**Background**
Builders of heater controls, DC drives and soft starters for 400 V, 50 Hz mains need a dual thyristor power module: two thyristors in series, with the middle point brought out. It is bolted to an earthed heat sink in a closed cabinet and swapped whole when it fails. We expect to make 40,000 a year. We are a power semiconductor assembler with presses, moulding machines, furnaces, potting, plating and a machine shop, and we can buy castings, extrusions, ceramics, springs, turned parts and fasteners.

**Goals**
- Each thyristor blocks 1,200 V and carries 160 A mean (250 A rms), with the mounting face at 80 °C and the silicon at 125 °C at most.
- It survives 3.2 kA for 10 ms, until an outside fuse clears.
- The mounting face withstands 2,500 V AC for one minute against all terminals.
- Bare main terminals keep 8 mm clearance and 14 mm creepage from each other.

**Constraints**
- Outline of the standard 34 mm module: 94 x 34 mm, with the busbar face 29.5 mm above the sink, each within 0.75 mm.
- Two M5 fixing screws 80 mm apart, each clamping with up to 5,000 N.
- The mounting face is flat within 0.05 mm at working temperature.
- Three M6 connections in line at 23 mm pitch, for lugs up to 4 mm thick, tightened to 5 N·m. Each bears an upward pull of 40 N (IEC 60068-2-21).
- Four control connections for 2.8 x 0.8 mm push-on receptacles (DIN 46244), at one end, at least 7 mm free. Each bears 50 N of push or pull.
- Mass 260 g at most.
- Storage down to -40 °C.

# The design

**What the brief asks of the inside**

A solderable 1,200 V, 160 A thyristor chip, 18 mm square, loses 256 W at full current. From 80 to 125 °C there are 45 K, so each chip may have 45 / 256 = 0.176 K/W down to the mounting face. That path must also insulate. The other hard cases are the forces on the terminals, which must not reach the solder, and the 1,200 V between conductors a millimetre apart.

**Decisions**

1. **Soldered stack, not a clamped one.** A clamped chip needs about 10 N/mm² over its 212 mm² contact, or 2.1 kN, from a spring and yoke screwed to the base. M4 threads in soft copper want about 5 mm of depth. A base that thick instead of 3 mm adds 51 g and takes the module from 228 to 279 g, over the limit. Solder needs neither spring nor thread. The price is that the joints tire with load cycles.

2. **Alumina 0.63 mm thick as the insulator.** With the heat spread over about 375 mm², it gives 0.00063 / (24 x 0.000375) = 0.07 K/W. The other layers add about as much, so the stack is near 0.14. A 0.1 mm filled polymer film at 1 W/m·K would take 0.27 alone. Alumina 1 mm thick brings the total to 0.18, just too much. The plate is 61 x 28 mm, with 0.3 mm copper on both faces and a bare margin of 1.2 mm.

3. **Three tracks side by side.** The AC track lies under chip 1, plus in the middle and minus under chip 2, with 1 mm gaps. A 0.5 mm molybdenum spacer, 17 mm square, lifts each chip's edge 0.7 mm off its track, against flashover. A 1 mm molybdenum plate on top lies between silicon and copper, which expand very differently.

4. **A bridge over the plus track.** Chip 2's cathode must reach the AC terminal past the plus track. A foil lane 6.2 mm wide has 1.9 mm² of section; over 20 mm it loses about 12 W at 250 A. A 1 mm copper strap of the same width loses about 3.5 W and passes 2.3 mm above the plus track. Chip 1 needs only a short clip, 9 x 1 mm, to that track.

5. **Gel below, epoxy above.** With gel alone, a 40 N pull at the screw acts 10.9 mm from the middle of the terminal's soldered foot. That is 434 N·mm on a joint 12 x 3.9 mm, or 14 MPa of peel, which makes soft solder creep. Epoxy throughout would lock the terminals and load the solder with every change of heat. So silicone gel fills the case to 12.5 mm, over the circuit and round the terminals' S-bends, and epoxy from 13.5 to 19 mm grips the legs. The 1 mm gap takes the swelling gel.

6. **Terminals folded over loose nuts.** A thread cut in 1.5 mm copper would see about 4.2 kN at 5 N·m, near 200 MPa in shear, more than copper bears. A steel M6 nut sits in a hexagon pocket in the cover instead. The terminal passes the cover upright and is folded over the nut, which cannot then fall out. An M6 x 14 screw still passes through the nut with a 4 mm lug, and clears the well's floor by 1 mm without one.

7. **Grooves and a rib between terminals.** The heads are 14.1 mm wide at 23 mm pitch, so 8.9 mm apart. Two grooves and a rib lengthen the surface path straight across to 15.6 mm. Grooves alone would give about 13.

8. **Metal under the fixing screws.** A 10 mm washer on plastic would press with 5,000 / 46 = 109 MPa, and hot plastic creeps. A brass bush stands on the base and takes the force; its flange holds the housing down.

9. **A base coined before soldering.** The copper base, 91.6 x 31.6 x 3 mm, shrinks more than the ceramic and would end hollow. It is coined convex to a 4,000 mm radius, 0.2 mm over the 80 mm between the screws. It stands 0.3 mm below the housing's skirt, so metal meets the sink.

10. **Tabs that pass their load to the case.** Each foot stands in a 6 mm deep socket for the push. Shoulders in the epoxy take the pull. The auxiliary cathode wires start on the straps over the chips, which keeps most of the load's voltage drop out of the trigger circuit.

**Making the pieces at 40,000 a year**

- Housing and cover: injection moulded in flame-retardant PBT with 30% glass. They need 1° of draft and no undercuts.
- Base: blanked, pierced and coined copper, nickel-plated.
- Ceramic: tape-cast and fired, with metallised lands printed where copper goes. Gaps and margins stay bare.
- Foils: blanked oxygen-free copper with 0.5 mm corners, brazed in a graphite jig.
- Spacers and cathode plates: blanked molybdenum, nickel-plated to take solder.
- Clip, bridge, gate links and terminals: progressive dies, with flats between bends. The terminals are nickel-plated.
- Tabs: blanked brass, bevelled and tinned.
- Bushes: cold-headed brass, pierced, knurled and nickel-plated.
- Label: die-cut polyester film.
- Bought: chips, M6 screws, nuts, washers and spring washers, and AWG24 PTFE wire.

**Order of assembly**

1. Braze foil, tracks and gate pads to the ceramic.
2. Solder spacers, chips, plates, links, clip and bridge at 300 °C.
3. Solder this circuit to the base, with upright terminals and trigger wires, at 220 °C, so the first joints stay solid.
4. Press the bushes into the housing and glue it to the base with silicone.
5. Solder the tabs to their wires above the rim and seat them, outer ones first.
6. Pour and cure the gel.
7. Pour the epoxy, set the cover in it and cure at 130 °C. The cover holds the tabs in place and the terminals upright meanwhile.
8. Drop in the nuts, fold the terminals and test.
9. Fit washers, screws and label.

**Check against the brief**

- Outline: met. 94 x 34.3 mm over the label, busbar face at 29.5 mm.
- Mass: met, 228 g.
- Blocking 1,200 V: chips of that class; gaps between tracks to be tested. Ceramic scatter and jig play may cut the 1 mm gaps to about 0.6.
- Silicon temperature: to be tested. The estimate is 80 + 256 x 0.14 = 116 °C.
- Surge of 3.2 kA: to be tested. The tightest spots are in the foil between the straps' toes and the terminals' feet. On the AC track this is 0.7 mm long, with 3.7 x 0.3 = 1.1 mm² directly between them; on the plus track it is 3.9 mm long, with 3.2 x 0.3 = 1.0 mm². A half-wave of 3.2 kA is 3,200² x 0.005 = 51,000 A²s, which would heat either spot by several hundred kelvin if all of it went straight across. How far current and heat spread must be worked out before release; if the solder would melt, the foil must be thicker or, on the plus track only, the clip's toe longer.
- Insulation at 2,500 V: to be tested. The margin may shrink to about 0.5 mm.
- Clearance: to be tested. The heads are nominally 8.9 mm apart, but the cover's slots leave the 12 mm necks 1.4 mm of play a side. So the soldering jig must hold each terminal within 0.4 mm sideways.
- Creepage: to be tested. Two terminals that are each 0.4 mm off towards the other leave 14.8 mm over the rib, but round the rib's ends the path comes close to the 14 mm limit.
- M5 fixing: holes met, 6.4 mm at 80 mm. The bush's foot bears 5,000 / 25.9 = 193 MPa; whether the softer copper under it settles is to be tested.
- Flatness: to be tested. The first lot settles the coining radius. A fresh, cold base may be about 0.1 mm hollow, which I accept so that it lies flat when warm.
- M6 connections: pitch and 4 mm lugs met. The nut pocket at 5 N·m is to be tested.
- Pull of 40 N: met with half-hard copper. 40 x 13.5 / 4.5 = 120 MPa in the neck. It starts to bend up near 80 N, so heavy cables need support.
- Control tabs: met, 8 mm free. 50 N puts 31 MPa on the shoulders and on the foot; the epoxy and the PBT there bear about 100 MPa in compression at room temperature, where receptacles are fitted.
- Storage at -40 °C: to be tested, together with the solder's life under load cycles.

design.py (build123d, millimetres) builds the pieces and their assembly, and ends with product, the parts list, where each made piece names the folder of its shop programs. Its other words: bodies: what moves as one, the first standing still; joins: how the copies of a body hold; joints: a tree, each at 0 in the pose drawn; holds_by: the pair that keeps a setting, or hand, or load; stops: copies that meet at the end of a range; order: each copy with the way it comes from, and how far; show: about six seconds of the product at work; stands: false if it is held, hung or bolted down; mounted: what a wall, door or bench holds; comes_out: pulls right out; part_of: the larger machine; in_place: wound, tied or threaded where it sits; yearly: how many are made in a year; spec: the ratings, loads, sizes and flows of such a product; tools: tool points with their payload; harnesses: wires and cables with their ends, holds and runs, cut to length.

FILE: design.py
"""Dual thyristor power module, 160 A, 1200 V: two chips soldered on a copper-clad ceramic, in a 34 mm case."""
from functools import cache
from math import pi, radians, tan

from build123d import *


# Case: standard module 34
LENGTH, WIDTH, CORNER_R, EDGE_R = 94, 34.2, 1, 0.3
FIXING_PITCH, FIXING_D = 80, 6.4  # for M5 screws
TERMINAL_PITCH = 23
DRAFT = 1
SLOPE = tan(radians(DRAFT))
PLAY, FIT_PLAY, SLOT_PLAY = 0.1, 0.2, 0.35  # a side: in a socket, between the case's pieces, round a strip in the cover
INSIDE_R, INSIDE_CORNER_R = 0.4, 0.6
FUNNEL_ANGLE, FUNNEL_H = 35, 1.2  # lead-ins under the cover's slots
RECESS_W = 13  # at the seam
FLOOR_Z, SEAM_Z, DECK_Z, SEAT_Z, BARRIER_Z = 5.5, 20, 26.8, 28, 29.2
SKIRT_Z = 0.3  # the base stands proud of the housing
SEAM_L, SEAM_W = (size - 2 * (SEAM_Z - SKIRT_Z) * SLOPE for size in (LENGTH, WIDTH))
LEDGE = 0.4  # the seam is a ledge at the ends; along the sides it is flush
COVER_L = SEAM_L - 2 * LEDGE
SEATS_L, BARRIER_W, GROOVE_W = 64, 1.6, 1.5
HOUSING_WALL, COVER_WALL, CEILING_Z = 1.8, 1.9, 25
LIP_INSET, LIP_H = 1.05, 2.5  # the cover's lip inside the housing's rim
WINDOW_L, WINDOW_W = 62.6, SEAM_W - 2 * (HOUSING_WALL + (SEAM_Z - FLOOR_Z) * SLOPE)  # opening in the housing's floor
BASE_PLAY, GLUE_H = 0.3, 0.5  # gaps for the glue, round the base and over it
SOLE_L, SOLE_W, SOLE_PITCH = 13, 26, 77.6  # the housing stands on the base with a sole round each bush
BUSH_D, BUSH_GRIP, BUSH_CHAMFER, FLANGE_D, FLANGE_H = 9, 0.05, 0.2, 10.5, 0.8
ROOM_END = 32.8  # where the hollow under the cover stops at the shrouds
LABEL_L, LABEL_H, LABEL_R, LABEL_T, LABEL_Z = 58, 18, 2, 0.1, 10.8

# Base and copper-clad ceramic
BASE_L, BASE_W, BASE_T, BASE_R = 91.6, 31.6, 3, 1.5
BOW_R = 4000  # the base before soldering: its middle stands 0.2 below the fixing holes
SOLDER = 0.1  # each layer
CERAMIC_L, CERAMIC_W, CERAMIC_T = 61, 28, 0.63
FOIL_T, FOIL_R, MARGIN, TRACK_GAP = 0.3, 0.5, 1.2, 1
COPPER_X, COPPER_Y = CERAMIC_L / 2 - MARGIN, CERAMIC_W / 2 - MARGIN
FOIL_Z = BASE_T + SOLDER
CERAMIC_Z = FOIL_Z + FOIL_T
TRACK_Z = CERAMIC_Z + CERAMIC_T
COPPER_Z = TRACK_Z + FOIL_T
TOE_Z = COPPER_Z + SOLDER  # underside of all that is soldered to a track

# Chip stacks
CHIP, CHIP_T, CHIP_X, CHIP_Y = 18, 0.4, 16.5, 3.3
SPACER, SPACER_T = 17, 0.5
PLATE, PLATE_T, PLATE_CUT, PLATE_R = 15, 1, 5, 0.8
CLIP_W, CLIP_T, CLIP_R, CLIP_Y = 9, 1, 1, 0.5
LINK_W, LINK_T, LINK_R, LINK_ARCH = 1.6, 0.3, 0.3, 0.8
CLIP_HEAD_X, CLIP_KNEE_X, CLIP_TOE_X = 22, 6.8, 0.8
LINK_HEAD_X, LINK_RISE_X, LINK_FALL_X, LINK_TOE_X = 22, 23.6, 25.9, 29.2
BRIDGE_W, BRIDGE_Y, BRIDGE_TURN_X, BRIDGE_KNEE_X, BRIDGE_TOE_X = 6.2, -9.5, 10, -8.5, -16.3
GATE_OFFSET = 6.5  # the gate lies in the chip's corner
PAD_W, PAD_L = 2.6, 10
CHIP_Z = TOE_Z + SPACER_T + SOLDER
PLATE_Z = CHIP_Z + CHIP_T + SOLDER
CLIP_Z = PLATE_Z + PLATE_T + SOLDER
PAD_X, PAD_Y = COPPER_X - PAD_W / 2, COPPER_Y - PAD_L / 2

# Fills: soft gel to above the S-bends, then hard epoxy. The epoxy sets at 130 C on the swollen gel, which leaves a gap as it cools
GEL_Z, GEL_GAP, EPOXY_Z = 12.5, 1, 19

# Main terminals, for M6 lugs: AC (anode 1 and cathode 2), plus (cathode 1), minus (anode 2)
TERMINAL_T, TERMINAL_R, HEAD_W, HEAD_R, NECK_W = 1.5, 1.2, 14.1, 0.8, 12
LEG_Y, TIP_Y = -13.5, 12
FOLD_R = TERMINAL_R + TERMINAL_T / 2
SHOULDER_Y = LEG_Y + FOLD_R + PLAY
EYE_D, EYE_L = 6.6, 7.6  # oblong, for the scatter of the fold
KNEE_Y, KNEE_Z = -6.95, 10.75  # S-bend that spares the solder
ANCHOR_Z, ANCHOR_H = 16, 2.5  # shoulders on the leg, as wide as the head, that key it in the epoxy
NUT_AF, NUT_H, POCKET_PLAY, BOSS_WALL, WELL_D, WELL_PLAY = 10, 5.2, 0.2, 1.6, 7, 1
SCREW_D, SCREW_AF, SCREW_HEAD_H = 6, 10, 4
SCREW_L = 14  # fills the nut through a lug 4 thick
CROSS_L, CROSS_W, CROSS_DEPTH, CROSS_ANGLE = 5.8, 1.1, 2.8, 52
CROWN_D, DISH_D, DISH_H, SCREW_CHAMFER = 9.4, 8, 0.2, 0.6
SCREW_TURNS = 15, 15, 0
WASHER_D, WASHER_BORE, WASHER_T = 14, 6.4, 1.2
SPRING_D, SPRING_BORE, SPRING_T, SPRING_SPLIT = 9.9, 6.1, 1.6, 0.8
TOP_Z = SEAT_Z + TERMINAL_T
SCREW_Z = TOP_Z + WASHER_T + SPRING_T

# Control tabs: DIN 46244 push-on 2.8 x 0.8
TAB_W, TAB_T, TAB_L, TAB_TIP, TAB_R, TAB_HOLE, TAB_HOLE_DROP = 2.8, 0.8, 8, 0.7, 0.4, 1.2, 1.8
BEVEL_L, BEVEL_ANGLE = 1, 10  # on both faces of the tip
TAB_X, TAB_Y, TAB_PITCH = 39.7, 11.8, 4.6
SHROUD_X, SHROUD_L, SHROUD_W = 33.3, 10.2, 6.5  # where it starts, and its opening
LUG_W, LUG_H, LUG_Z = 4.8, 1.5, 17.8  # shoulders that key the tab in the epoxy
SOCKET_W, SOCKET_H, SOCKET_WALL = 10, 6, 1.1
WIRE_Z, WIRE_HOLE = 15, 1  # solder eye

TERMINAL_XS = [-TERMINAL_PITCH, 0, TERMINAL_PITCH]
TERMINALS = [Location((x, 0, 0), turn) for x, turn in zip(TERMINAL_XS, (0, 180, 0))]
PADS = [Pos(side * PAD_X, PAD_Y, TRACK_Z) for side in (-1, 1)]
TAB_XYS = [(TAB_X + k * TAB_PITCH / 2, side * TAB_Y) for side in (-1, 1) for k in (-1, 1)]

# Middle lines of the bent strips
FOOT_Z, HEAD_Z = TOE_Z + TERMINAL_T / 2, SEAT_Z + TERMINAL_T / 2
TERMINAL_LEG = [(LEG_Y, KNEE_Z), (KNEE_Y, KNEE_Z), (KNEE_Y, FOOT_Z), (-COPPER_Y, FOOT_Z)]
UPRIGHT_Z = HEAD_Z + SHOULDER_Y - LEG_Y + FOLD_R * (pi / 2 - 2)  # the head's shoulders before it is folded
CLIP_DROP = CLIP_Z - TOE_Z
CLIP_LINE, BRIDGE_LINE = ([(y, z + CLIP_T / 2) for y, z in [(CLIP_HEAD_X, CLIP_Z), (knee, CLIP_Z), (knee - CLIP_DROP, TOE_Z), (toe, TOE_Z)]]
                          for knee, toe in ((CLIP_KNEE_X, CLIP_TOE_X), (BRIDGE_KNEE_X, BRIDGE_TOE_X)))
ARCH_Z = PLATE_Z + LINK_ARCH
LINK_LINE = [(y, z + LINK_T / 2) for y, z in [
    (LINK_HEAD_X, PLATE_Z), (LINK_RISE_X, PLATE_Z), (LINK_RISE_X + LINK_ARCH, ARCH_Z),
    (LINK_FALL_X, ARCH_Z), (LINK_FALL_X + ARCH_Z - TOE_Z, TOE_Z), (LINK_TOE_X, TOE_Z)]]

# The bridge's two edges, (across, along): from its head it swings aside at 45 degrees to pass the clip
BRIDGE_EDGES = [[(head, CLIP_HEAD_X), (head, turn), (lane, turn - abs(head - lane))] for head, lane, turn in (
    (BRIDGE_Y - CLIP_Y + CLIP_W / 2, BRIDGE_W / 2, BRIDGE_TURN_X + CLIP_W / 2),
    (BRIDGE_Y - CLIP_Y - CLIP_W / 2, -BRIDGE_W / 2, BRIDGE_TURN_X))]

# Tracks, side by side: AC under chip 1, plus in the middle, minus under chip 2
INNER_X, OUTER_X, STEP_Y = CHIP_X - CHIP / 2, COPPER_X - PAD_W - TRACK_GAP, COPPER_Y - PAD_L - TRACK_GAP
MINUS_TRACK = [(INNER_X, -COPPER_Y), (COPPER_X, -COPPER_Y), (COPPER_X, STEP_Y), (OUTER_X, STEP_Y), (OUTER_X, COPPER_Y), (INNER_X, COPPER_Y)]
AC_TRACK = [(-x, y) for x, y in MINUS_TRACK[::-1]]
PLUS_W = 2 * (INNER_X - TRACK_GAP)

TAB_EDGE = [(TAB_W / 2, FLOOR_Z), (TAB_W / 2, LUG_Z - LUG_H), (LUG_W / 2, LUG_Z - LUG_H), (LUG_W / 2, LUG_Z), (TAB_W / 2, LUG_Z),
            (TAB_W / 2, TOP_Z - TAB_TIP), (TAB_W / 2 - TAB_TIP, TOP_Z)]
TAB_OUTLINE = TAB_EDGE + [(-y, z) for y, z in TAB_EDGE[::-1]]
PLATE_OUTLINE = [(-PLATE / 2, -PLATE / 2), (PLATE / 2, -PLATE / 2), (PLATE / 2, PLATE / 2 - PLATE_CUT),
                 (PLATE / 2 - PLATE_CUT, PLATE / 2), (-PLATE / 2, PLATE / 2)]


def plan(z, length, inset=0):
    """The case's outline at height z, with a screw recess at each end; inset is counted from its outside at the seam."""
    with BuildSketch(Plane.XY.offset(z)) as outline:
        Rectangle(length - 2 * inset, SEAM_W - 2 * inset)
        with GridLocations(LENGTH, 0, 2, 1):
            SlotCenterToCenter(LENGTH - FIXING_PITCH, RECESS_W + 2 * inset, mode=Mode.SUBTRACT)
        ends = outline.vertices().group_by(Axis.X)
        fillet(ends[0] + ends[-1], max(CORNER_R - inset, INSIDE_CORNER_R))
    return outline.sketch


def strip(line, thickness, radius, width):
    """A bent strip, centred across x, along a middle line of (y, z) corners."""
    with BuildPart() as bent:
        with BuildSketch(Plane.YZ):
            with BuildLine():
                FilletPolyline(line, radius=radius + thickness / 2)
            trace(line_width=thickness)
        extrude(amount=width / 2, both=True)
    return bent.part


def plate(outline, radius, thickness):
    """A flat piece with rounded corners."""
    with BuildPart() as flat:
        with BuildSketch() as shape:
            Polygon(*outline, align=None)
            fillet(shape.vertices(), radius)
        extrude(amount=thickness, dir=(0, 0, 1))
    return flat.part


def rectangle(length, width):
    return [(-length / 2, -width / 2), (length / 2, -width / 2), (length / 2, width / 2), (-length / 2, width / 2)]


@cache
def make_housing():
    with BuildPart() as housing:
        extrude(plan(SKIRT_Z, SEAM_L, (SKIRT_Z - SEAM_Z) * SLOPE), SEAM_Z - SKIRT_Z, taper=DRAFT)
        # Floors of the screw recesses
        with BuildSketch(Plane.XY.offset(SKIRT_Z)):
            Rectangle(LENGTH, RECESS_W + 4 * CORNER_R)
        extrude(amount=FLOOR_Z - SKIRT_Z, taper=DRAFT)
        # Room for the circuit, and the window to the base
        extrude(plan(SEAM_Z, SEAM_L, HOUSING_WALL), FLOOR_Z - SEAM_Z, taper=DRAFT, mode=Mode.SUBTRACT)
        with BuildSketch(Plane.XY.offset(FLOOR_Z)):
            RectangleRounded(WINDOW_L, WINDOW_W, INSIDE_R)
        extrude(amount=BASE_T - FLOOR_Z, taper=DRAFT, mode=Mode.SUBTRACT)
        # Rebates for the base with its glue, and for the cover's lip
        with BuildSketch():
            RectangleRounded(BASE_L + 2 * BASE_PLAY, BASE_W + 2 * BASE_PLAY, BASE_R)
        extrude(amount=BASE_T + GLUE_H, taper=DRAFT, mode=Mode.SUBTRACT)
        extrude(plan(SEAM_Z, COVER_L, LIP_INSET - FIT_PLAY), -LIP_H - FIT_PLAY, taper=DRAFT, mode=Mode.SUBTRACT)
        # Soles, which keep the glue's gap open all round, and holes for the bushes
        with BuildSketch(Plane.XY.offset(BASE_T)):
            with GridLocations(SOLE_PITCH, 0, 2, 1):
                RectangleRounded(SOLE_L, SOLE_W, BASE_R)
        extrude(amount=GLUE_H)
        with Locations((0, 0, FLOOR_Z)), GridLocations(FIXING_PITCH, 0, 2, 1):
            Hole((BUSH_D - BUSH_GRIP) / 2)
        # Sockets for the tabs' feet
        with BuildSketch(Plane.XY.offset(FLOOR_Z)):
            with Locations(TAB_XYS):
                Rectangle(TAB_T + 2 * (PLAY + SOCKET_WALL), SOCKET_W)
        extrude(amount=SOCKET_H, taper=DRAFT)
        with BuildSketch(Plane.XY.offset(FLOOR_Z + SOCKET_H)):
            with Locations(TAB_XYS):
                Rectangle(*(size + 2 * (PLAY + SOCKET_H * SLOPE) for size in (TAB_T, TAB_W)))
        extrude(amount=-SOCKET_H, taper=DRAFT, mode=Mode.SUBTRACT)
    return housing.part


def cover_room():
    """The hollow under the cover, which stops short of the shrouds, and the funnels that lead terminals and tabs into their slots"""
    flare = FUNNEL_H * tan(radians(FUNNEL_ANGLE))
    with BuildPart() as room:
        with BuildSketch(Plane.XY.offset(SEAM_Z)):
            add(plan(0, COVER_L, COVER_WALL))
            with Locations((ROOM_END, 0)):
                Rectangle(LENGTH, WIDTH, align=(Align.MIN, Align.CENTER), mode=Mode.SUBTRACT)
        extrude(amount=CEILING_Z - SEAM_Z, taper=DRAFT)
        fillet(room.edges().group_by(Axis.Z)[-1], INSIDE_R)
        with BuildSketch(Plane.XY.offset(CEILING_Z)) as mouths:
            with Locations(TERMINALS), Locations((0, LEG_Y + flare / 2)):
                Rectangle(HEAD_W + 2 * (SLOT_PLAY + flare), TERMINAL_T + 2 * SLOT_PLAY + flare)
        extrude(amount=FUNNEL_H, taper=FUNNEL_ANGLE)
        extrude(mouths.sketch, -INSIDE_R)
        with BuildSketch(Plane.XY.offset(TOP_Z - TAB_L)):
            with Locations(TAB_XYS):
                Rectangle(TAB_T + 2 * SLOT_PLAY, TAB_W + 2 * SLOT_PLAY)
        extrude(amount=SEAM_Z - TOP_Z + TAB_L, taper=-FUNNEL_ANGLE)
    return room.part


@cache
def make_cover():
    pocket_z = SEAT_Z - NUT_H - POCKET_PLAY
    well_z = SCREW_Z - SCREW_L - WELL_PLAY
    pocket = (NUT_AF + POCKET_PLAY) / 2
    room = cover_room()
    with BuildPart() as cover:
        extrude(plan(SEAM_Z, COVER_L), BARRIER_Z - SEAM_Z, taper=DRAFT)
        # Above the deck stand three seats, two barriers between grooves, and the shrouds
        with BuildSketch(Plane.XZ):
            with Locations((0, DECK_Z)):
                Rectangle(LENGTH, BARRIER_Z, align=(Align.CENTER, Align.MIN))
            with Locations((0, SEAT_Z)):
                Rectangle(SEATS_L, SEAT_Z, align=(Align.CENTER, Align.MAX), mode=Mode.SUBTRACT)
            with Locations((SHROUD_X, SEAT_Z)):
                Rectangle(LENGTH, SEAT_Z, align=(Align.MIN, Align.MAX), mode=Mode.SUBTRACT)
            with Locations((0, DECK_Z)), GridLocations(TERMINAL_PITCH, 0, 2, 1):
                Rectangle(BARRIER_W + 2 * GROOVE_W, BARRIER_Z, align=(Align.CENTER, Align.MIN))
                Rectangle(BARRIER_W, BARRIER_Z, align=(Align.CENTER, Align.MIN), mode=Mode.SUBTRACT)
        extrude(amount=WIDTH, both=True, mode=Mode.SUBTRACT)
        with BuildSketch(Plane.XY.offset(DECK_Z)):
            with Locations((SEATS_L / 2 + PLAY, 0)):
                Rectangle(LENGTH, RECESS_W + 2 * (DECK_Z - SEAM_Z) * SLOPE, align=(Align.MIN, Align.CENTER))
        extrude(amount=BARRIER_Z - DECK_Z, taper=-DRAFT, mode=Mode.SUBTRACT)
        tops = cover.faces().filter_by(Plane.XY)
        nose = [edge for edge in tops.sort_by(Axis.X)[0].edges() if edge.center().X < -SEATS_L / 2 - PLAY]
        fillet(tops.filter_by_position(Axis.Z, SEAT_Z - PLAY, BARRIER_Z + PLAY).edges() + nose, EDGE_R)
        add(room, mode=Mode.SUBTRACT)
        # Lip, which dips into the epoxy
        with BuildSketch(Plane.XY.offset(SEAM_Z)):
            add(plan(0, COVER_L, LIP_INSET))
            add(plan(0, COVER_L, COVER_WALL), mode=Mode.SUBTRACT)
        extrude(amount=-LIP_H)
        # Bosses with the nuts' pockets, and blind wells for the screws' tips
        with BuildSketch(Plane.XY.offset(CEILING_Z)):
            with GridLocations(TERMINAL_PITCH, 0, 3, 1):
                RegularPolygon(pocket + BOSS_WALL, 6, major_radius=False, rotation=30)
        extrude(amount=pocket_z - BOSS_WALL - CEILING_Z, taper=DRAFT)
        with BuildSketch(Plane.XY.offset(pocket_z - BOSS_WALL)):
            with GridLocations(TERMINAL_PITCH, 0, 3, 1):
                Circle(WELL_D / 2 + BOSS_WALL)
        extrude(amount=well_z - pocket_z, taper=DRAFT)
        with BuildSketch(Plane.XY.offset(SEAT_Z)):
            with GridLocations(TERMINAL_PITCH, 0, 3, 1):
                RegularPolygon(pocket + (SEAT_Z - pocket_z) * SLOPE, 6, major_radius=False, rotation=30)
        extrude(amount=pocket_z - SEAT_Z, taper=DRAFT, mode=Mode.SUBTRACT)
        with BuildSketch(Plane.XY.offset(pocket_z)):
            with GridLocations(TERMINAL_PITCH, 0, 3, 1):
                Circle(WELL_D / 2)
        extrude(amount=well_z - pocket_z, taper=DRAFT, mode=Mode.SUBTRACT)
        # Slots for the terminals, rounded where these are folded over
        with BuildSketch(Plane.XY.offset(SEAT_Z)):
            with Locations(TERMINALS), Locations((0, LEG_Y)):
                Rectangle(HEAD_W + 2 * SLOT_PLAY, TERMINAL_T + 2 * SLOT_PLAY)
        extrude(amount=CEILING_Z - SEAT_Z, mode=Mode.SUBTRACT)
        rims = cover.edges(Select.LAST).filter_by(Axis.X).group_by(Axis.Z)[-1]
        fillet([edge for edge in rims if abs(edge.center().Y) < -LEG_Y], TERMINAL_R)
        # Wells of the shrouds
        with BuildSketch(Plane.XY.offset(SEAT_Z)):
            with Locations((TAB_X, 0)), GridLocations(0, 2 * TAB_Y, 1, 2):
                RectangleRounded(SHROUD_L, SHROUD_W, INSIDE_R)
        extrude(amount=TOP_Z - TAB_L - SEAT_Z, taper=DRAFT, mode=Mode.SUBTRACT)
    return cover.part


# The base is coined to BOW_R, convex below. It shrinks more than the ceramic as their solder cools, and ends flat; it is drawn so
@cache
def make_baseplate():
    with BuildPart() as base:
        with BuildSketch():
            RectangleRounded(BASE_L, BASE_W, BASE_R)
            with GridLocations(FIXING_PITCH, 0, 2, 1):
                Circle(FIXING_D / 2, mode=Mode.SUBTRACT)
        extrude(amount=BASE_T)
    return base.part


def make_bush():
    """Its knurled shank stands on the base and takes the fixing screw's force; its flange holds the housing's floor down"""
    with BuildPart() as bush:
        Cylinder(BUSH_D / 2, FLOOR_Z - BASE_T, align=(Align.CENTER, Align.CENTER, Align.MAX))
        chamfer(bush.edges().sort_by(Axis.Z)[0], BUSH_CHAMFER)
        Cylinder(FLANGE_D / 2, FLANGE_H, align=(Align.CENTER, Align.CENTER, Align.MIN))
        Hole(FIXING_D / 2)
    return bush.part


def make_ceramic():
    with BuildPart() as ceramic:
        Box(CERAMIC_L, CERAMIC_W, CERAMIC_T, align=(Align.CENTER, Align.CENTER, Align.MIN))
    return ceramic.part


def make_back_foil():
    return plate(rectangle(2 * COPPER_X, 2 * COPPER_Y), FOIL_R, FOIL_T)


def make_ac_track():
    return plate(AC_TRACK, FOIL_R, FOIL_T)


def make_plus_track():
    return plate(rectangle(PLUS_W, 2 * COPPER_Y), FOIL_R, FOIL_T)


def make_minus_track():
    return plate(MINUS_TRACK, FOIL_R, FOIL_T)


def make_gate_pad():
    return plate(rectangle(PAD_W, PAD_L), FOIL_R, FOIL_T)


def make_anode_spacer():
    """Lifts the chip's edge off the track, against flashover."""
    return plate(rectangle(SPACER, SPACER), PLATE_R, SPACER_T)


def make_thyristor_chip():
    """Anode below; cathode on top, with the gate in its +x +y corner."""
    with BuildPart() as chip:
        Box(CHIP, CHIP, CHIP_T, align=(Align.CENTER, Align.CENTER, Align.MIN))
    return chip.part


def make_cathode_plate():
    """Spreads the current over the cathode; its cut corner clears the gate."""
    return plate(PLATE_OUTLINE, PLATE_R, PLATE_T)


def make_cathode_clip():
    return strip(CLIP_LINE, CLIP_T, CLIP_R, CLIP_W)


def make_cathode_bridge():
    """Carries the current of chip 2 over the plus track to the foot of the AC terminal."""
    right, left = BRIDGE_EDGES
    lane = strip([(left[-1][1], BRIDGE_LINE[0][1]), *BRIDGE_LINE[1:]], CLIP_T, CLIP_R, BRIDGE_W)
    with BuildPart() as bridge:
        with BuildSketch(Plane.XY.offset(CLIP_Z)):
            Polygon(*left, (BRIDGE_W / 2, left[-1][1]), *right[::-1], align=None)
        extrude(amount=CLIP_T, dir=(0, 0, 1))
        add(lane)
    return bridge.part


def make_gate_link():
    return strip(LINK_LINE, LINK_T, LINK_R, LINK_W)


@cache
def make_terminal(folded=True):
    """It is made with its head upright, and folded over the nut once the cover is on."""
    if folded:
        face, line = Plane.XY.offset(SEAT_Z), [(SHOULDER_Y, HEAD_Z), (LEG_Y, HEAD_Z)]
    else:
        face = Plane((0, LEG_Y + TERMINAL_T / 2, UPRIGHT_Z - SHOULDER_Y), x_dir=(1, 0, 0), z_dir=(0, -1, 0))
        line = [(LEG_Y, UPRIGHT_Z)]
    neck = strip(line + TERMINAL_LEG, TERMINAL_T, TERMINAL_R, NECK_W)
    with BuildPart() as terminal:
        with BuildSketch(face):
            with Locations((0, SHOULDER_Y)):
                RectangleRounded(HEAD_W, TIP_Y - SHOULDER_Y, HEAD_R, align=(Align.CENTER, Align.MIN))
            SlotOverall(EYE_L, EYE_D, rotation=90, mode=Mode.SUBTRACT)
        extrude(amount=TERMINAL_T)
        add(neck)
        with BuildSketch(Plane.XZ.offset(-LEG_Y)):
            with Locations((0, ANCHOR_Z)):
                RectangleRounded(HEAD_W, ANCHOR_H, HEAD_R)
        extrude(amount=TERMINAL_T / 2, both=True)
    return terminal.part


@cache
def make_tab():
    with BuildPart() as tab:
        with BuildSketch(Plane.YZ) as flat:
            Polygon(*TAB_OUTLINE, align=None)
            fillet(flat.vertices(), TAB_R)
            with Locations((0, TOP_Z - TAB_HOLE_DROP)):
                Circle(TAB_HOLE / 2, mode=Mode.SUBTRACT)
            with Locations((0, WIRE_Z)):
                Circle(WIRE_HOLE / 2, mode=Mode.SUBTRACT)
        extrude(amount=TAB_T / 2, both=True)
        # Bevels, which open the receptacle
        with BuildSketch(Plane.XZ):
            Polygon((TAB_T / 2, TOP_Z - BEVEL_L), (TAB_T / 2, TOP_Z), (TAB_T / 2 - BEVEL_L * tan(radians(BEVEL_ANGLE)), TOP_Z), align=None)
            mirror(about=Plane.YZ)
        extrude(amount=TAB_W, both=True, mode=Mode.SUBTRACT)
    return tab.part


def make_label():
    return plate(rectangle(LABEL_L, LABEL_H), LABEL_R, LABEL_T)


def make_screw():
    with BuildPart() as screw:
        with BuildSketch():
            RegularPolygon(SCREW_AF / 2, 6, major_radius=False)
        extrude(amount=SCREW_HEAD_H)
        with BuildSketch(Plane.XZ):
            Polygon((0, 0), (CROWN_D / 2 + SCREW_HEAD_H / tan(radians(30)), 0), (CROWN_D / 2, SCREW_HEAD_H), (DISH_D / 2, SCREW_HEAD_H),
                    (DISH_D / 2 - DISH_H, SCREW_HEAD_H - DISH_H), (0, SCREW_HEAD_H - DISH_H), align=None)
        revolve(axis=Axis.Z, mode=Mode.INTERSECT)
        Cylinder(SCREW_D / 2, SCREW_L, align=(Align.CENTER, Align.CENTER, Align.MAX))
        chamfer(screw.edges().sort_by(Axis.Z)[0], SCREW_CHAMFER)
        for plane in (Plane.XZ, Plane.YZ):
            with BuildSketch(plane):
                with Locations((0, SCREW_HEAD_H)):
                    Trapezoid(CROSS_L, CROSS_DEPTH, CROSS_ANGLE, rotation=180, align=(Align.CENTER, Align.MIN))
            extrude(amount=CROSS_W / 2, both=True, mode=Mode.SUBTRACT)
    return screw.part


# The split ring is one turn of a helix when free; it is drawn flat, as it is clamped
def make_spring_washer():
    with BuildPart() as washer:
        with BuildSketch():
            Circle(SPRING_D / 2)
            Circle(SPRING_BORE / 2, mode=Mode.SUBTRACT)
            Rectangle(SPRING_SPLIT, SPRING_D, align=(Align.CENTER, Align.MIN), mode=Mode.SUBTRACT)
        extrude(amount=SPRING_T)
    return washer.part


def make_washer():
    with BuildPart() as washer:
        with BuildSketch():
            Circle(WASHER_D / 2)
            Circle(WASHER_BORE / 2, mode=Mode.SUBTRACT)
        extrude(amount=WASHER_T)
    return washer.part


def make_nut():
    with BuildPart() as nut:
        with BuildSketch():
            RegularPolygon(NUT_AF / 2, 6, major_radius=False)
            Circle(SCREW_D / 2, mode=Mode.SUBTRACT)
        extrude(amount=NUT_H)
    return nut.part


def chip_places(z):
    return [Location((-CHIP_X, CHIP_Y, z), 90), Location((CHIP_X, CHIP_Y, z))]


CLIP, BRIDGE = Location((0, CLIP_Y, 0), 90), Location((0, BRIDGE_Y, 0), -90)
LINKS = [Location((0, CHIP_Y + GATE_OFFSET, 0), turn) for turn in (90, -90)]


def fill(z0, z1, *sunk):
    """What fills the housing between two heights, round the terminals, the tabs and all else that is sunk in it."""
    sunk += (make_housing(), *[place * make_terminal() for place in TERMINALS], *[Pos(x, y) * make_tab() for x, y in TAB_XYS])
    with BuildPart() as cast:
        extrude(plan(z0, SEAM_L, HOUSING_WALL), z1 - z0)
        add(sunk, mode=Mode.SUBTRACT)
    return cast.solids().sort_by(SortBy.VOLUME)[-1]


@cache
def make_gel():
    """Insulates the circuit, beds the trigger wires and leaves the S-bends free to give."""
    tracks = [*[Pos(Z=TRACK_Z) * track for track in (make_ac_track(), make_plus_track(), make_minus_track())],
              *[place * make_gate_pad() for place in PADS]]
    spacers, chips, plates = ([place * piece for place in chip_places(z)] for z, piece in (
        (TOE_Z, make_anode_spacer()), (CHIP_Z, make_thyristor_chip()), (PLATE_Z, make_cathode_plate())))
    strips = [CLIP * make_cathode_clip(), BRIDGE * make_cathode_bridge(), *[place * make_gate_link() for place in LINKS]]
    foil, feet = [Pos(Z=FOIL_Z) * make_back_foil()], [place * make_terminal() for place in TERMINALS]
    # It stays out of the layers of solder and of the glue's gap
    solder = [(Pos(Z=SOLDER) * Part(under)) & (Pos(Z=-SOLDER) * Part(over)) for under, over in (
        ([make_baseplate()], foil), (tracks, spacers + strips + feet), (spacers, chips), (chips, plates + strips), (plates, strips))]
    glue = Pos(Z=BASE_T) * extrude(Rectangle(LENGTH, WIDTH) - Rectangle(WINDOW_L - FIT_PLAY, WINDOW_W - FIT_PLAY), GLUE_H)
    return fill(BASE_T, GEL_Z, Pos(Z=CERAMIC_Z) * make_ceramic(), *foil, *tracks, *spacers, *chips, *plates, *strips, *solder, glue)


# The film of epoxy that wicks in between the cover's lip and the housing is not drawn
@cache
def make_epoxy():
    """Locks terminals, tabs and cover to the housing, which takes cables, torque and the fold off the solder, and seals the gel in."""
    return fill(GEL_Z + GEL_GAP, EPOXY_Z, make_cover())


if __name__ == "__main__":
    assembly = Compound(children=[
        Location() * make_baseplate(),  # Baseplate-1
        Pos(Z=FOIL_Z) * make_back_foil(),  # Back foil-1
        Pos(Z=CERAMIC_Z) * make_ceramic(),  # Ceramic-1
        Pos(Z=TRACK_Z) * make_ac_track(),  # AC track-1
        Pos(Z=TRACK_Z) * make_plus_track(),  # Plus track-1
        Pos(Z=TRACK_Z) * make_minus_track(),  # Minus track-1
        *[place * make_gate_pad() for place in PADS],  # Gate pad
        *[place * make_anode_spacer() for place in chip_places(TOE_Z)],  # Anode spacer
        *[place * make_thyristor_chip() for place in chip_places(CHIP_Z)],  # Thyristor chip
        *[place * make_cathode_plate() for place in chip_places(PLATE_Z)],  # Cathode plate
        CLIP * make_cathode_clip(),  # Cathode clip-1
        BRIDGE * make_cathode_bridge(),  # Cathode bridge-1
        *[place * make_gate_link() for place in LINKS],  # Gate link
        *[place * make_terminal() for place in TERMINALS],  # Terminal
        *[Pos(side * FIXING_PITCH / 2, 0, FLOOR_Z) * make_bush() for side in (-1, 1)],  # Bush
        Location() * make_housing(),  # Housing-1
        *[Pos(x, y) * make_tab() for x, y in TAB_XYS],  # Tab
        Location() * make_gel(),  # Gel-1
        Location() * make_epoxy(),  # Epoxy-1
        Location() * make_cover(),  # Cover-1
        *[Location((x, 0, SEAT_Z - NUT_H), 30) * make_nut() for x in TERMINAL_XS],  # Nut
        *[Pos(x, 0, TOP_Z) * make_washer() for x in TERMINAL_XS],  # Washer
        *[Pos(x, 0, TOP_Z + WASHER_T) * make_spring_washer() for x in TERMINAL_XS],  # Spring washer
        *[Location((x, 0, SCREW_Z), turn) * make_screw() for x, turn in zip(TERMINAL_XS, SCREW_TURNS)],  # Screw
        Pos(0, -WIDTH / 2 + (LABEL_Z - SKIRT_Z) * SLOPE, LABEL_Z) * Rot(X=90 - DRAFT) * make_label(),  # Label-1
    ])

UP = [0, 0, 1]


def copies(piece, count):
    return [f"{piece}-{k + 1}" for k in range(count)]


def lower(*names):
    """A step of assembly: these copies are lowered into place."""
    return {"put": list(names), "from": UP, "travel": 50}


def made(name, material, finish, **words):
    return {name: {"folder": name.lower().replace(" ", "_"), "material": material, "finish": finish, **words}}


TRACKS = ["AC track-1", "Plus track-1", "Minus track-1", *copies("Gate pad", 2)]
SOLDERED = [("Baseplate-1", "Back foil-1"), ("Terminal-1", "AC track-1"), ("Terminal-2", "Plus track-1"), ("Terminal-3", "Minus track-1"),
            ("Anode spacer-1", "AC track-1"), ("Anode spacer-2", "Minus track-1"),
            ("Cathode clip-1", "Cathode plate-1"), ("Cathode clip-1", "Plus track-1"),
            ("Cathode bridge-1", "Cathode plate-2"), ("Cathode bridge-1", "AC track-1"),
            *[(f"{a}-{k}", f"{b}-{k}") for k in (1, 2) for a, b in [
                ("Thyristor chip", "Anode spacer"), ("Cathode plate", "Thyristor chip"), ("Gate link", "Thyristor chip"), ("Gate link", "Gate pad")]]]

# Trigger wires: each pair lies side by side in the gel, 1 to the near shroud, 2 to the far one; the gate is the outer tab
FRONT_X, REAR_X = (TAB_X + k * TAB_PITCH / 2 - TAB_T / 2 for k in (-1, 1))
SPOT_Y, LOW_Z, PASS_X, LANE_Y = 4.8, 10.5, 38.7, 9.4  # the way from the pad, through the gel and past the inner tab


def trigger_wires(number, side, strap, gate_way, cathode_way):
    """The gate and auxiliary cathode wires of one thyristor; side is -1 for left and near, 1 for right and far.

    They stand in the jig and are soldered in the furnace, with the terminals. Once the housing is on, each tab is
    soldered to its wire above the rim, and then put in its socket.
    """
    outer, inner = ({"on": f"Tab-{k}", "after": f"Tab-{k}", "by": "solder"} for k in (2 * number, 2 * number - 1))
    ends = {"gate": {"on": f"Gate pad-{number}", "by": "solder", "at": [side * PAD_X, SPOT_Y, COPPER_Z], "out": UP},
            "gate tab": {**outer, "at": [REAR_X, side * TAB_Y, WIRE_Z], "out": [-5, -4 * side, 0]},
            "cathode": {"on": strap, "by": "solder", "at": [side * CHIP_X, CLIP_Y, CLIP_Z + CLIP_T], "out": [1, 0, 1]},
            "cathode tab": {**inner, "at": [FRONT_X, side * TAB_Y, WIRE_Z], "out": [-1, 0, 0]}}
    return [{"name": f"{net} {number}", "after": "Terminal-3", "ends": {end: ends[end] for end in (net, f"{net} tab")},
             "runs": [{"via": [net, *way, f"{net} tab"], "dressed": True}],
             "wires": [[f"{letter}{number}", f"{net}.1", f"{net} tab.1", f"AWG24 PTFE 1000 V {colour}", 0.2]]}
            for net, letter, way, colour in (("gate", "G", gate_way, "yellow"), ("cathode", "K", cathode_way, "red"))]


product = {
    "name": "Dual thyristor power module",
    "yearly": 40000,
    "pieces": {
        **made("Housing", "PBT-GF30 V0", "#26282c plastic"),
        **made("Cover", "PBT-GF30 V0", "#26282c plastic"),
        **made("Baseplate", "copper ETP", "nickel"),
        **made("Bush", "brass C260", "nickel"),
        **made("Ceramic", "ceramic Al2O3", "white ceramic"),
        **made("Back foil", "copper OFHC", "copper"),
        **made("AC track", "copper OFHC", "copper"),
        **made("Plus track", "copper OFHC", "copper"),
        **made("Minus track", "copper OFHC", "copper"),
        **made("Gate pad", "copper OFHC", "copper"),
        **made("Anode spacer", "molybdenum", "nickel"),
        **made("Cathode plate", "molybdenum", "nickel"),
        **made("Cathode clip", "copper ETP", "copper"),
        **made("Cathode bridge", "copper ETP", "copper"),
        **made("Gate link", "copper ETP", "copper"),
        **made("Terminal", "copper ETP", "nickel", set=True),
        **made("Tab", "brass C260", "tin"),
        **made("Gel", "silicone gel", "clear"),
        **made("Epoxy", "cast epoxy", "black plastic"),
        **made("Label", "polyester film", "#d8d5c6 plastic"),
        "Thyristor chip": {"bought": "thyristor chip 18 x 18, corner gate, solderable, 1200 V 160 A, 256 W loss",
                           "material": "crystal silicon", "finish": "dark grey", "grams": 0.3},
        "Screw": {"bought": "hexagon head screw with cross recess M6x14", "material": "bolt steel 23MnB4", "finish": "nickel", "grams": 5,
                  "threads": [{"male": True, "d": SCREW_D, "pitch": 1, "from": [0, 0, 0], "to": [0, 0, -SCREW_L]}]},
        "Spring washer": {"bought": "spring lock washer DIN 7980 M6", "material": "spring steel", "finish": "nickel", "grams": 0.6},
        "Washer": {"bought": "plain washer NF E25-514 M6, 6.4 x 14 x 1.2", "material": "steel DC01", "finish": "nickel", "grams": 1.1},
        "Nut": {"bought": "ISO4032 M6"},
    },
    "bodies": {"case": [], **{f"screw {k}": [f"Screw-{k}"] for k in (1, 2, 3)}},
    "joins": [
        *[[foil, "Ceramic-1", "braze"] for foil in ["Back foil-1", *TRACKS]],  # silver-copper filler on the metallised lands, in a graphite jig
        *[[a, b, "solder"] for a, b in SOLDERED],  # in jigs, in the vacuum furnace; each layer has its room, but is not drawn
        *[[bush, "Housing-1", "press"] for bush in copies("Bush", 2)],  # pressed in warm; the crests of the rolled knurl are not drawn
        ["Housing-1", "Baseplate-1", "glue"],  # silicone rubber fills the gaps over and round the base's rim, and is not drawn
        ["Gel-1", "Housing-1", "glue"],  # the gel only clings to all that it wets, the wires too, and bears no load
        *[[copy, "Epoxy-1", "glue"] for copy in ["Housing-1", "Cover-1", *copies("Terminal", 3), *copies("Tab", 4)]],
        ["Label-1", "Housing-1", "glue"],  # self-adhesive
    ],
    "joints": [{"name": f"screw {k}", "type": "screw", "on": "case", "moves": f"screw {k}", "at": [x, 0, SCREW_Z], "axis": UP,
                "pitch": 1, "range": [0, 3600], "comes_out": True, "holds_by": [f"Spring washer-{k}", f"Screw-{k}"]}
               for k, x in enumerate(TERMINAL_XS, 1)],
    "stops": [{"joint": f"screw {k}", "at": 0, "between": [f"Screw-{k}", f"Spring washer-{k}"]} for k in (1, 2, 3)],
    "harnesses": [
        *trigger_wires(1, -1, "Cathode clip-1",
                       [79, [-PAD_X, SPOT_Y, LOW_Z], [-CHIP_X, 2, LOW_Z], [30.5, -2, LOW_Z], [34, -LANE_Y, WIRE_Z], [PASS_X, -LANE_Y, WIRE_Z]],
                       [58, [-13, CLIP_Y, LOW_Z], [29.5, -3.5, LOW_Z], [32.5, -TAB_Y, WIRE_Z]]),
        *trigger_wires(2, 1, "Cathode bridge-1",
                       [32, [PAD_X, SPOT_Y, 9], [21, 5.5, 9.5], [24, LANE_Y, WIRE_Z], [PASS_X, LANE_Y, WIRE_Z]],
                       [29, [20, 3, 11], [19, 10, 13.5], [24, TAB_Y, WIRE_Z]])],
    "order": [
        {"group": "substrate", "steps": [{"put": ["Back foil-1"]}, lower("Ceramic-1"), lower(*TRACKS)]},
        {"group": "circuit", "steps": [  # soldered at 300 C
            {"put": ["@substrate"]}, *[lower(*copies(piece, 2)) for piece in ("Anode spacer", "Thyristor chip", "Cathode plate", "Gate link")],
            lower("Cathode clip-1", "Cathode bridge-1")]},
        {"put": ["Baseplate-1"]}, lower("@circuit"),
        lower(*copies("Terminal", 3)),  # with their heads upright; base, terminals and trigger wires are soldered at 220 C
        {"group": "frame", "steps": [{"put": ["Housing-1"]}, lower(*copies("Bush", 2))]}, lower("@frame"),
        lower("Tab-2", "Tab-4"), lower("Tab-1", "Tab-3"),
        {"put": ["Gel-1"], "in_place": "poured"}, {"put": ["Epoxy-1"], "in_place": "poured"},
        lower("Cover-1"),  # into the wet epoxy; it holds tabs and terminals in place while that sets
        lower(*copies("Nut", 3)),  # then the terminals are folded over them
        *[lower(*copies(piece, 3)) for piece in ("Washer", "Spring washer", "Screw")],
        {"put": ["Label-1"], "from": [0, -1, 0], "travel": 20},
    ],
    "show": [{"move": {f"screw {k}": 1800 for k in (1, 2, 3)}, "seconds": 2.4},
             *[{"move": {f"screw {k}": 0}, "seconds": 1.2} for k in (1, 2, 3)]],
    "part_of": "power converter",  # bolted to its earthed heat sink, inside its cabinet
    "stands": False, "mounted": ["Baseplate-1"],
    "spec": {"size": [LENGTH, WIDTH, SCREW_Z + SCREW_HEAD_H], "grams": 228, "celsius": [-40, 125],
             "mates": [["Baseplate-1", "module 34"], *[[nut, "M6"] for nut in copies("Nut", 3)],
                       *[[tab, "push-on tab 2.8 x 0.8"] for tab in copies("Tab", 4)]],
             "loads": [{"joint": "screw 2", "newton_metres": 5}, {"on": "Bush-1", "newtons": 5000, "way": [0, 0, -1]},
                       {"on": "Tab-1", "newtons": 50, "way": [0, 0, -1]}, {"on": "Tab-2", "newtons": 50, "way": UP},
                       {"on": "Terminal-1", "newtons": 40, "way": UP, "at": [-TERMINAL_PITCH, 0, TOP_Z]}],  # the pull of IEC 60068-2-21
             "swap": {"pull": UP, "grip": "Housing-1", "live": False, "tools": True},
             # 400 V is the mains, for chips that block 1200 V; 160 A is a chip's mean current; 3.2 kA is the surge
             # that it bears for 10 ms, until the converter's fuse clears it
             "volts": 400, "amps": 160, "hz": 50, "ka": 3.2, "cooling": "heat sink", "ip": 0,
             "watts_lost": 546},  # 256 in each chip, and 17 in each path of terminals, tracks and strap
}
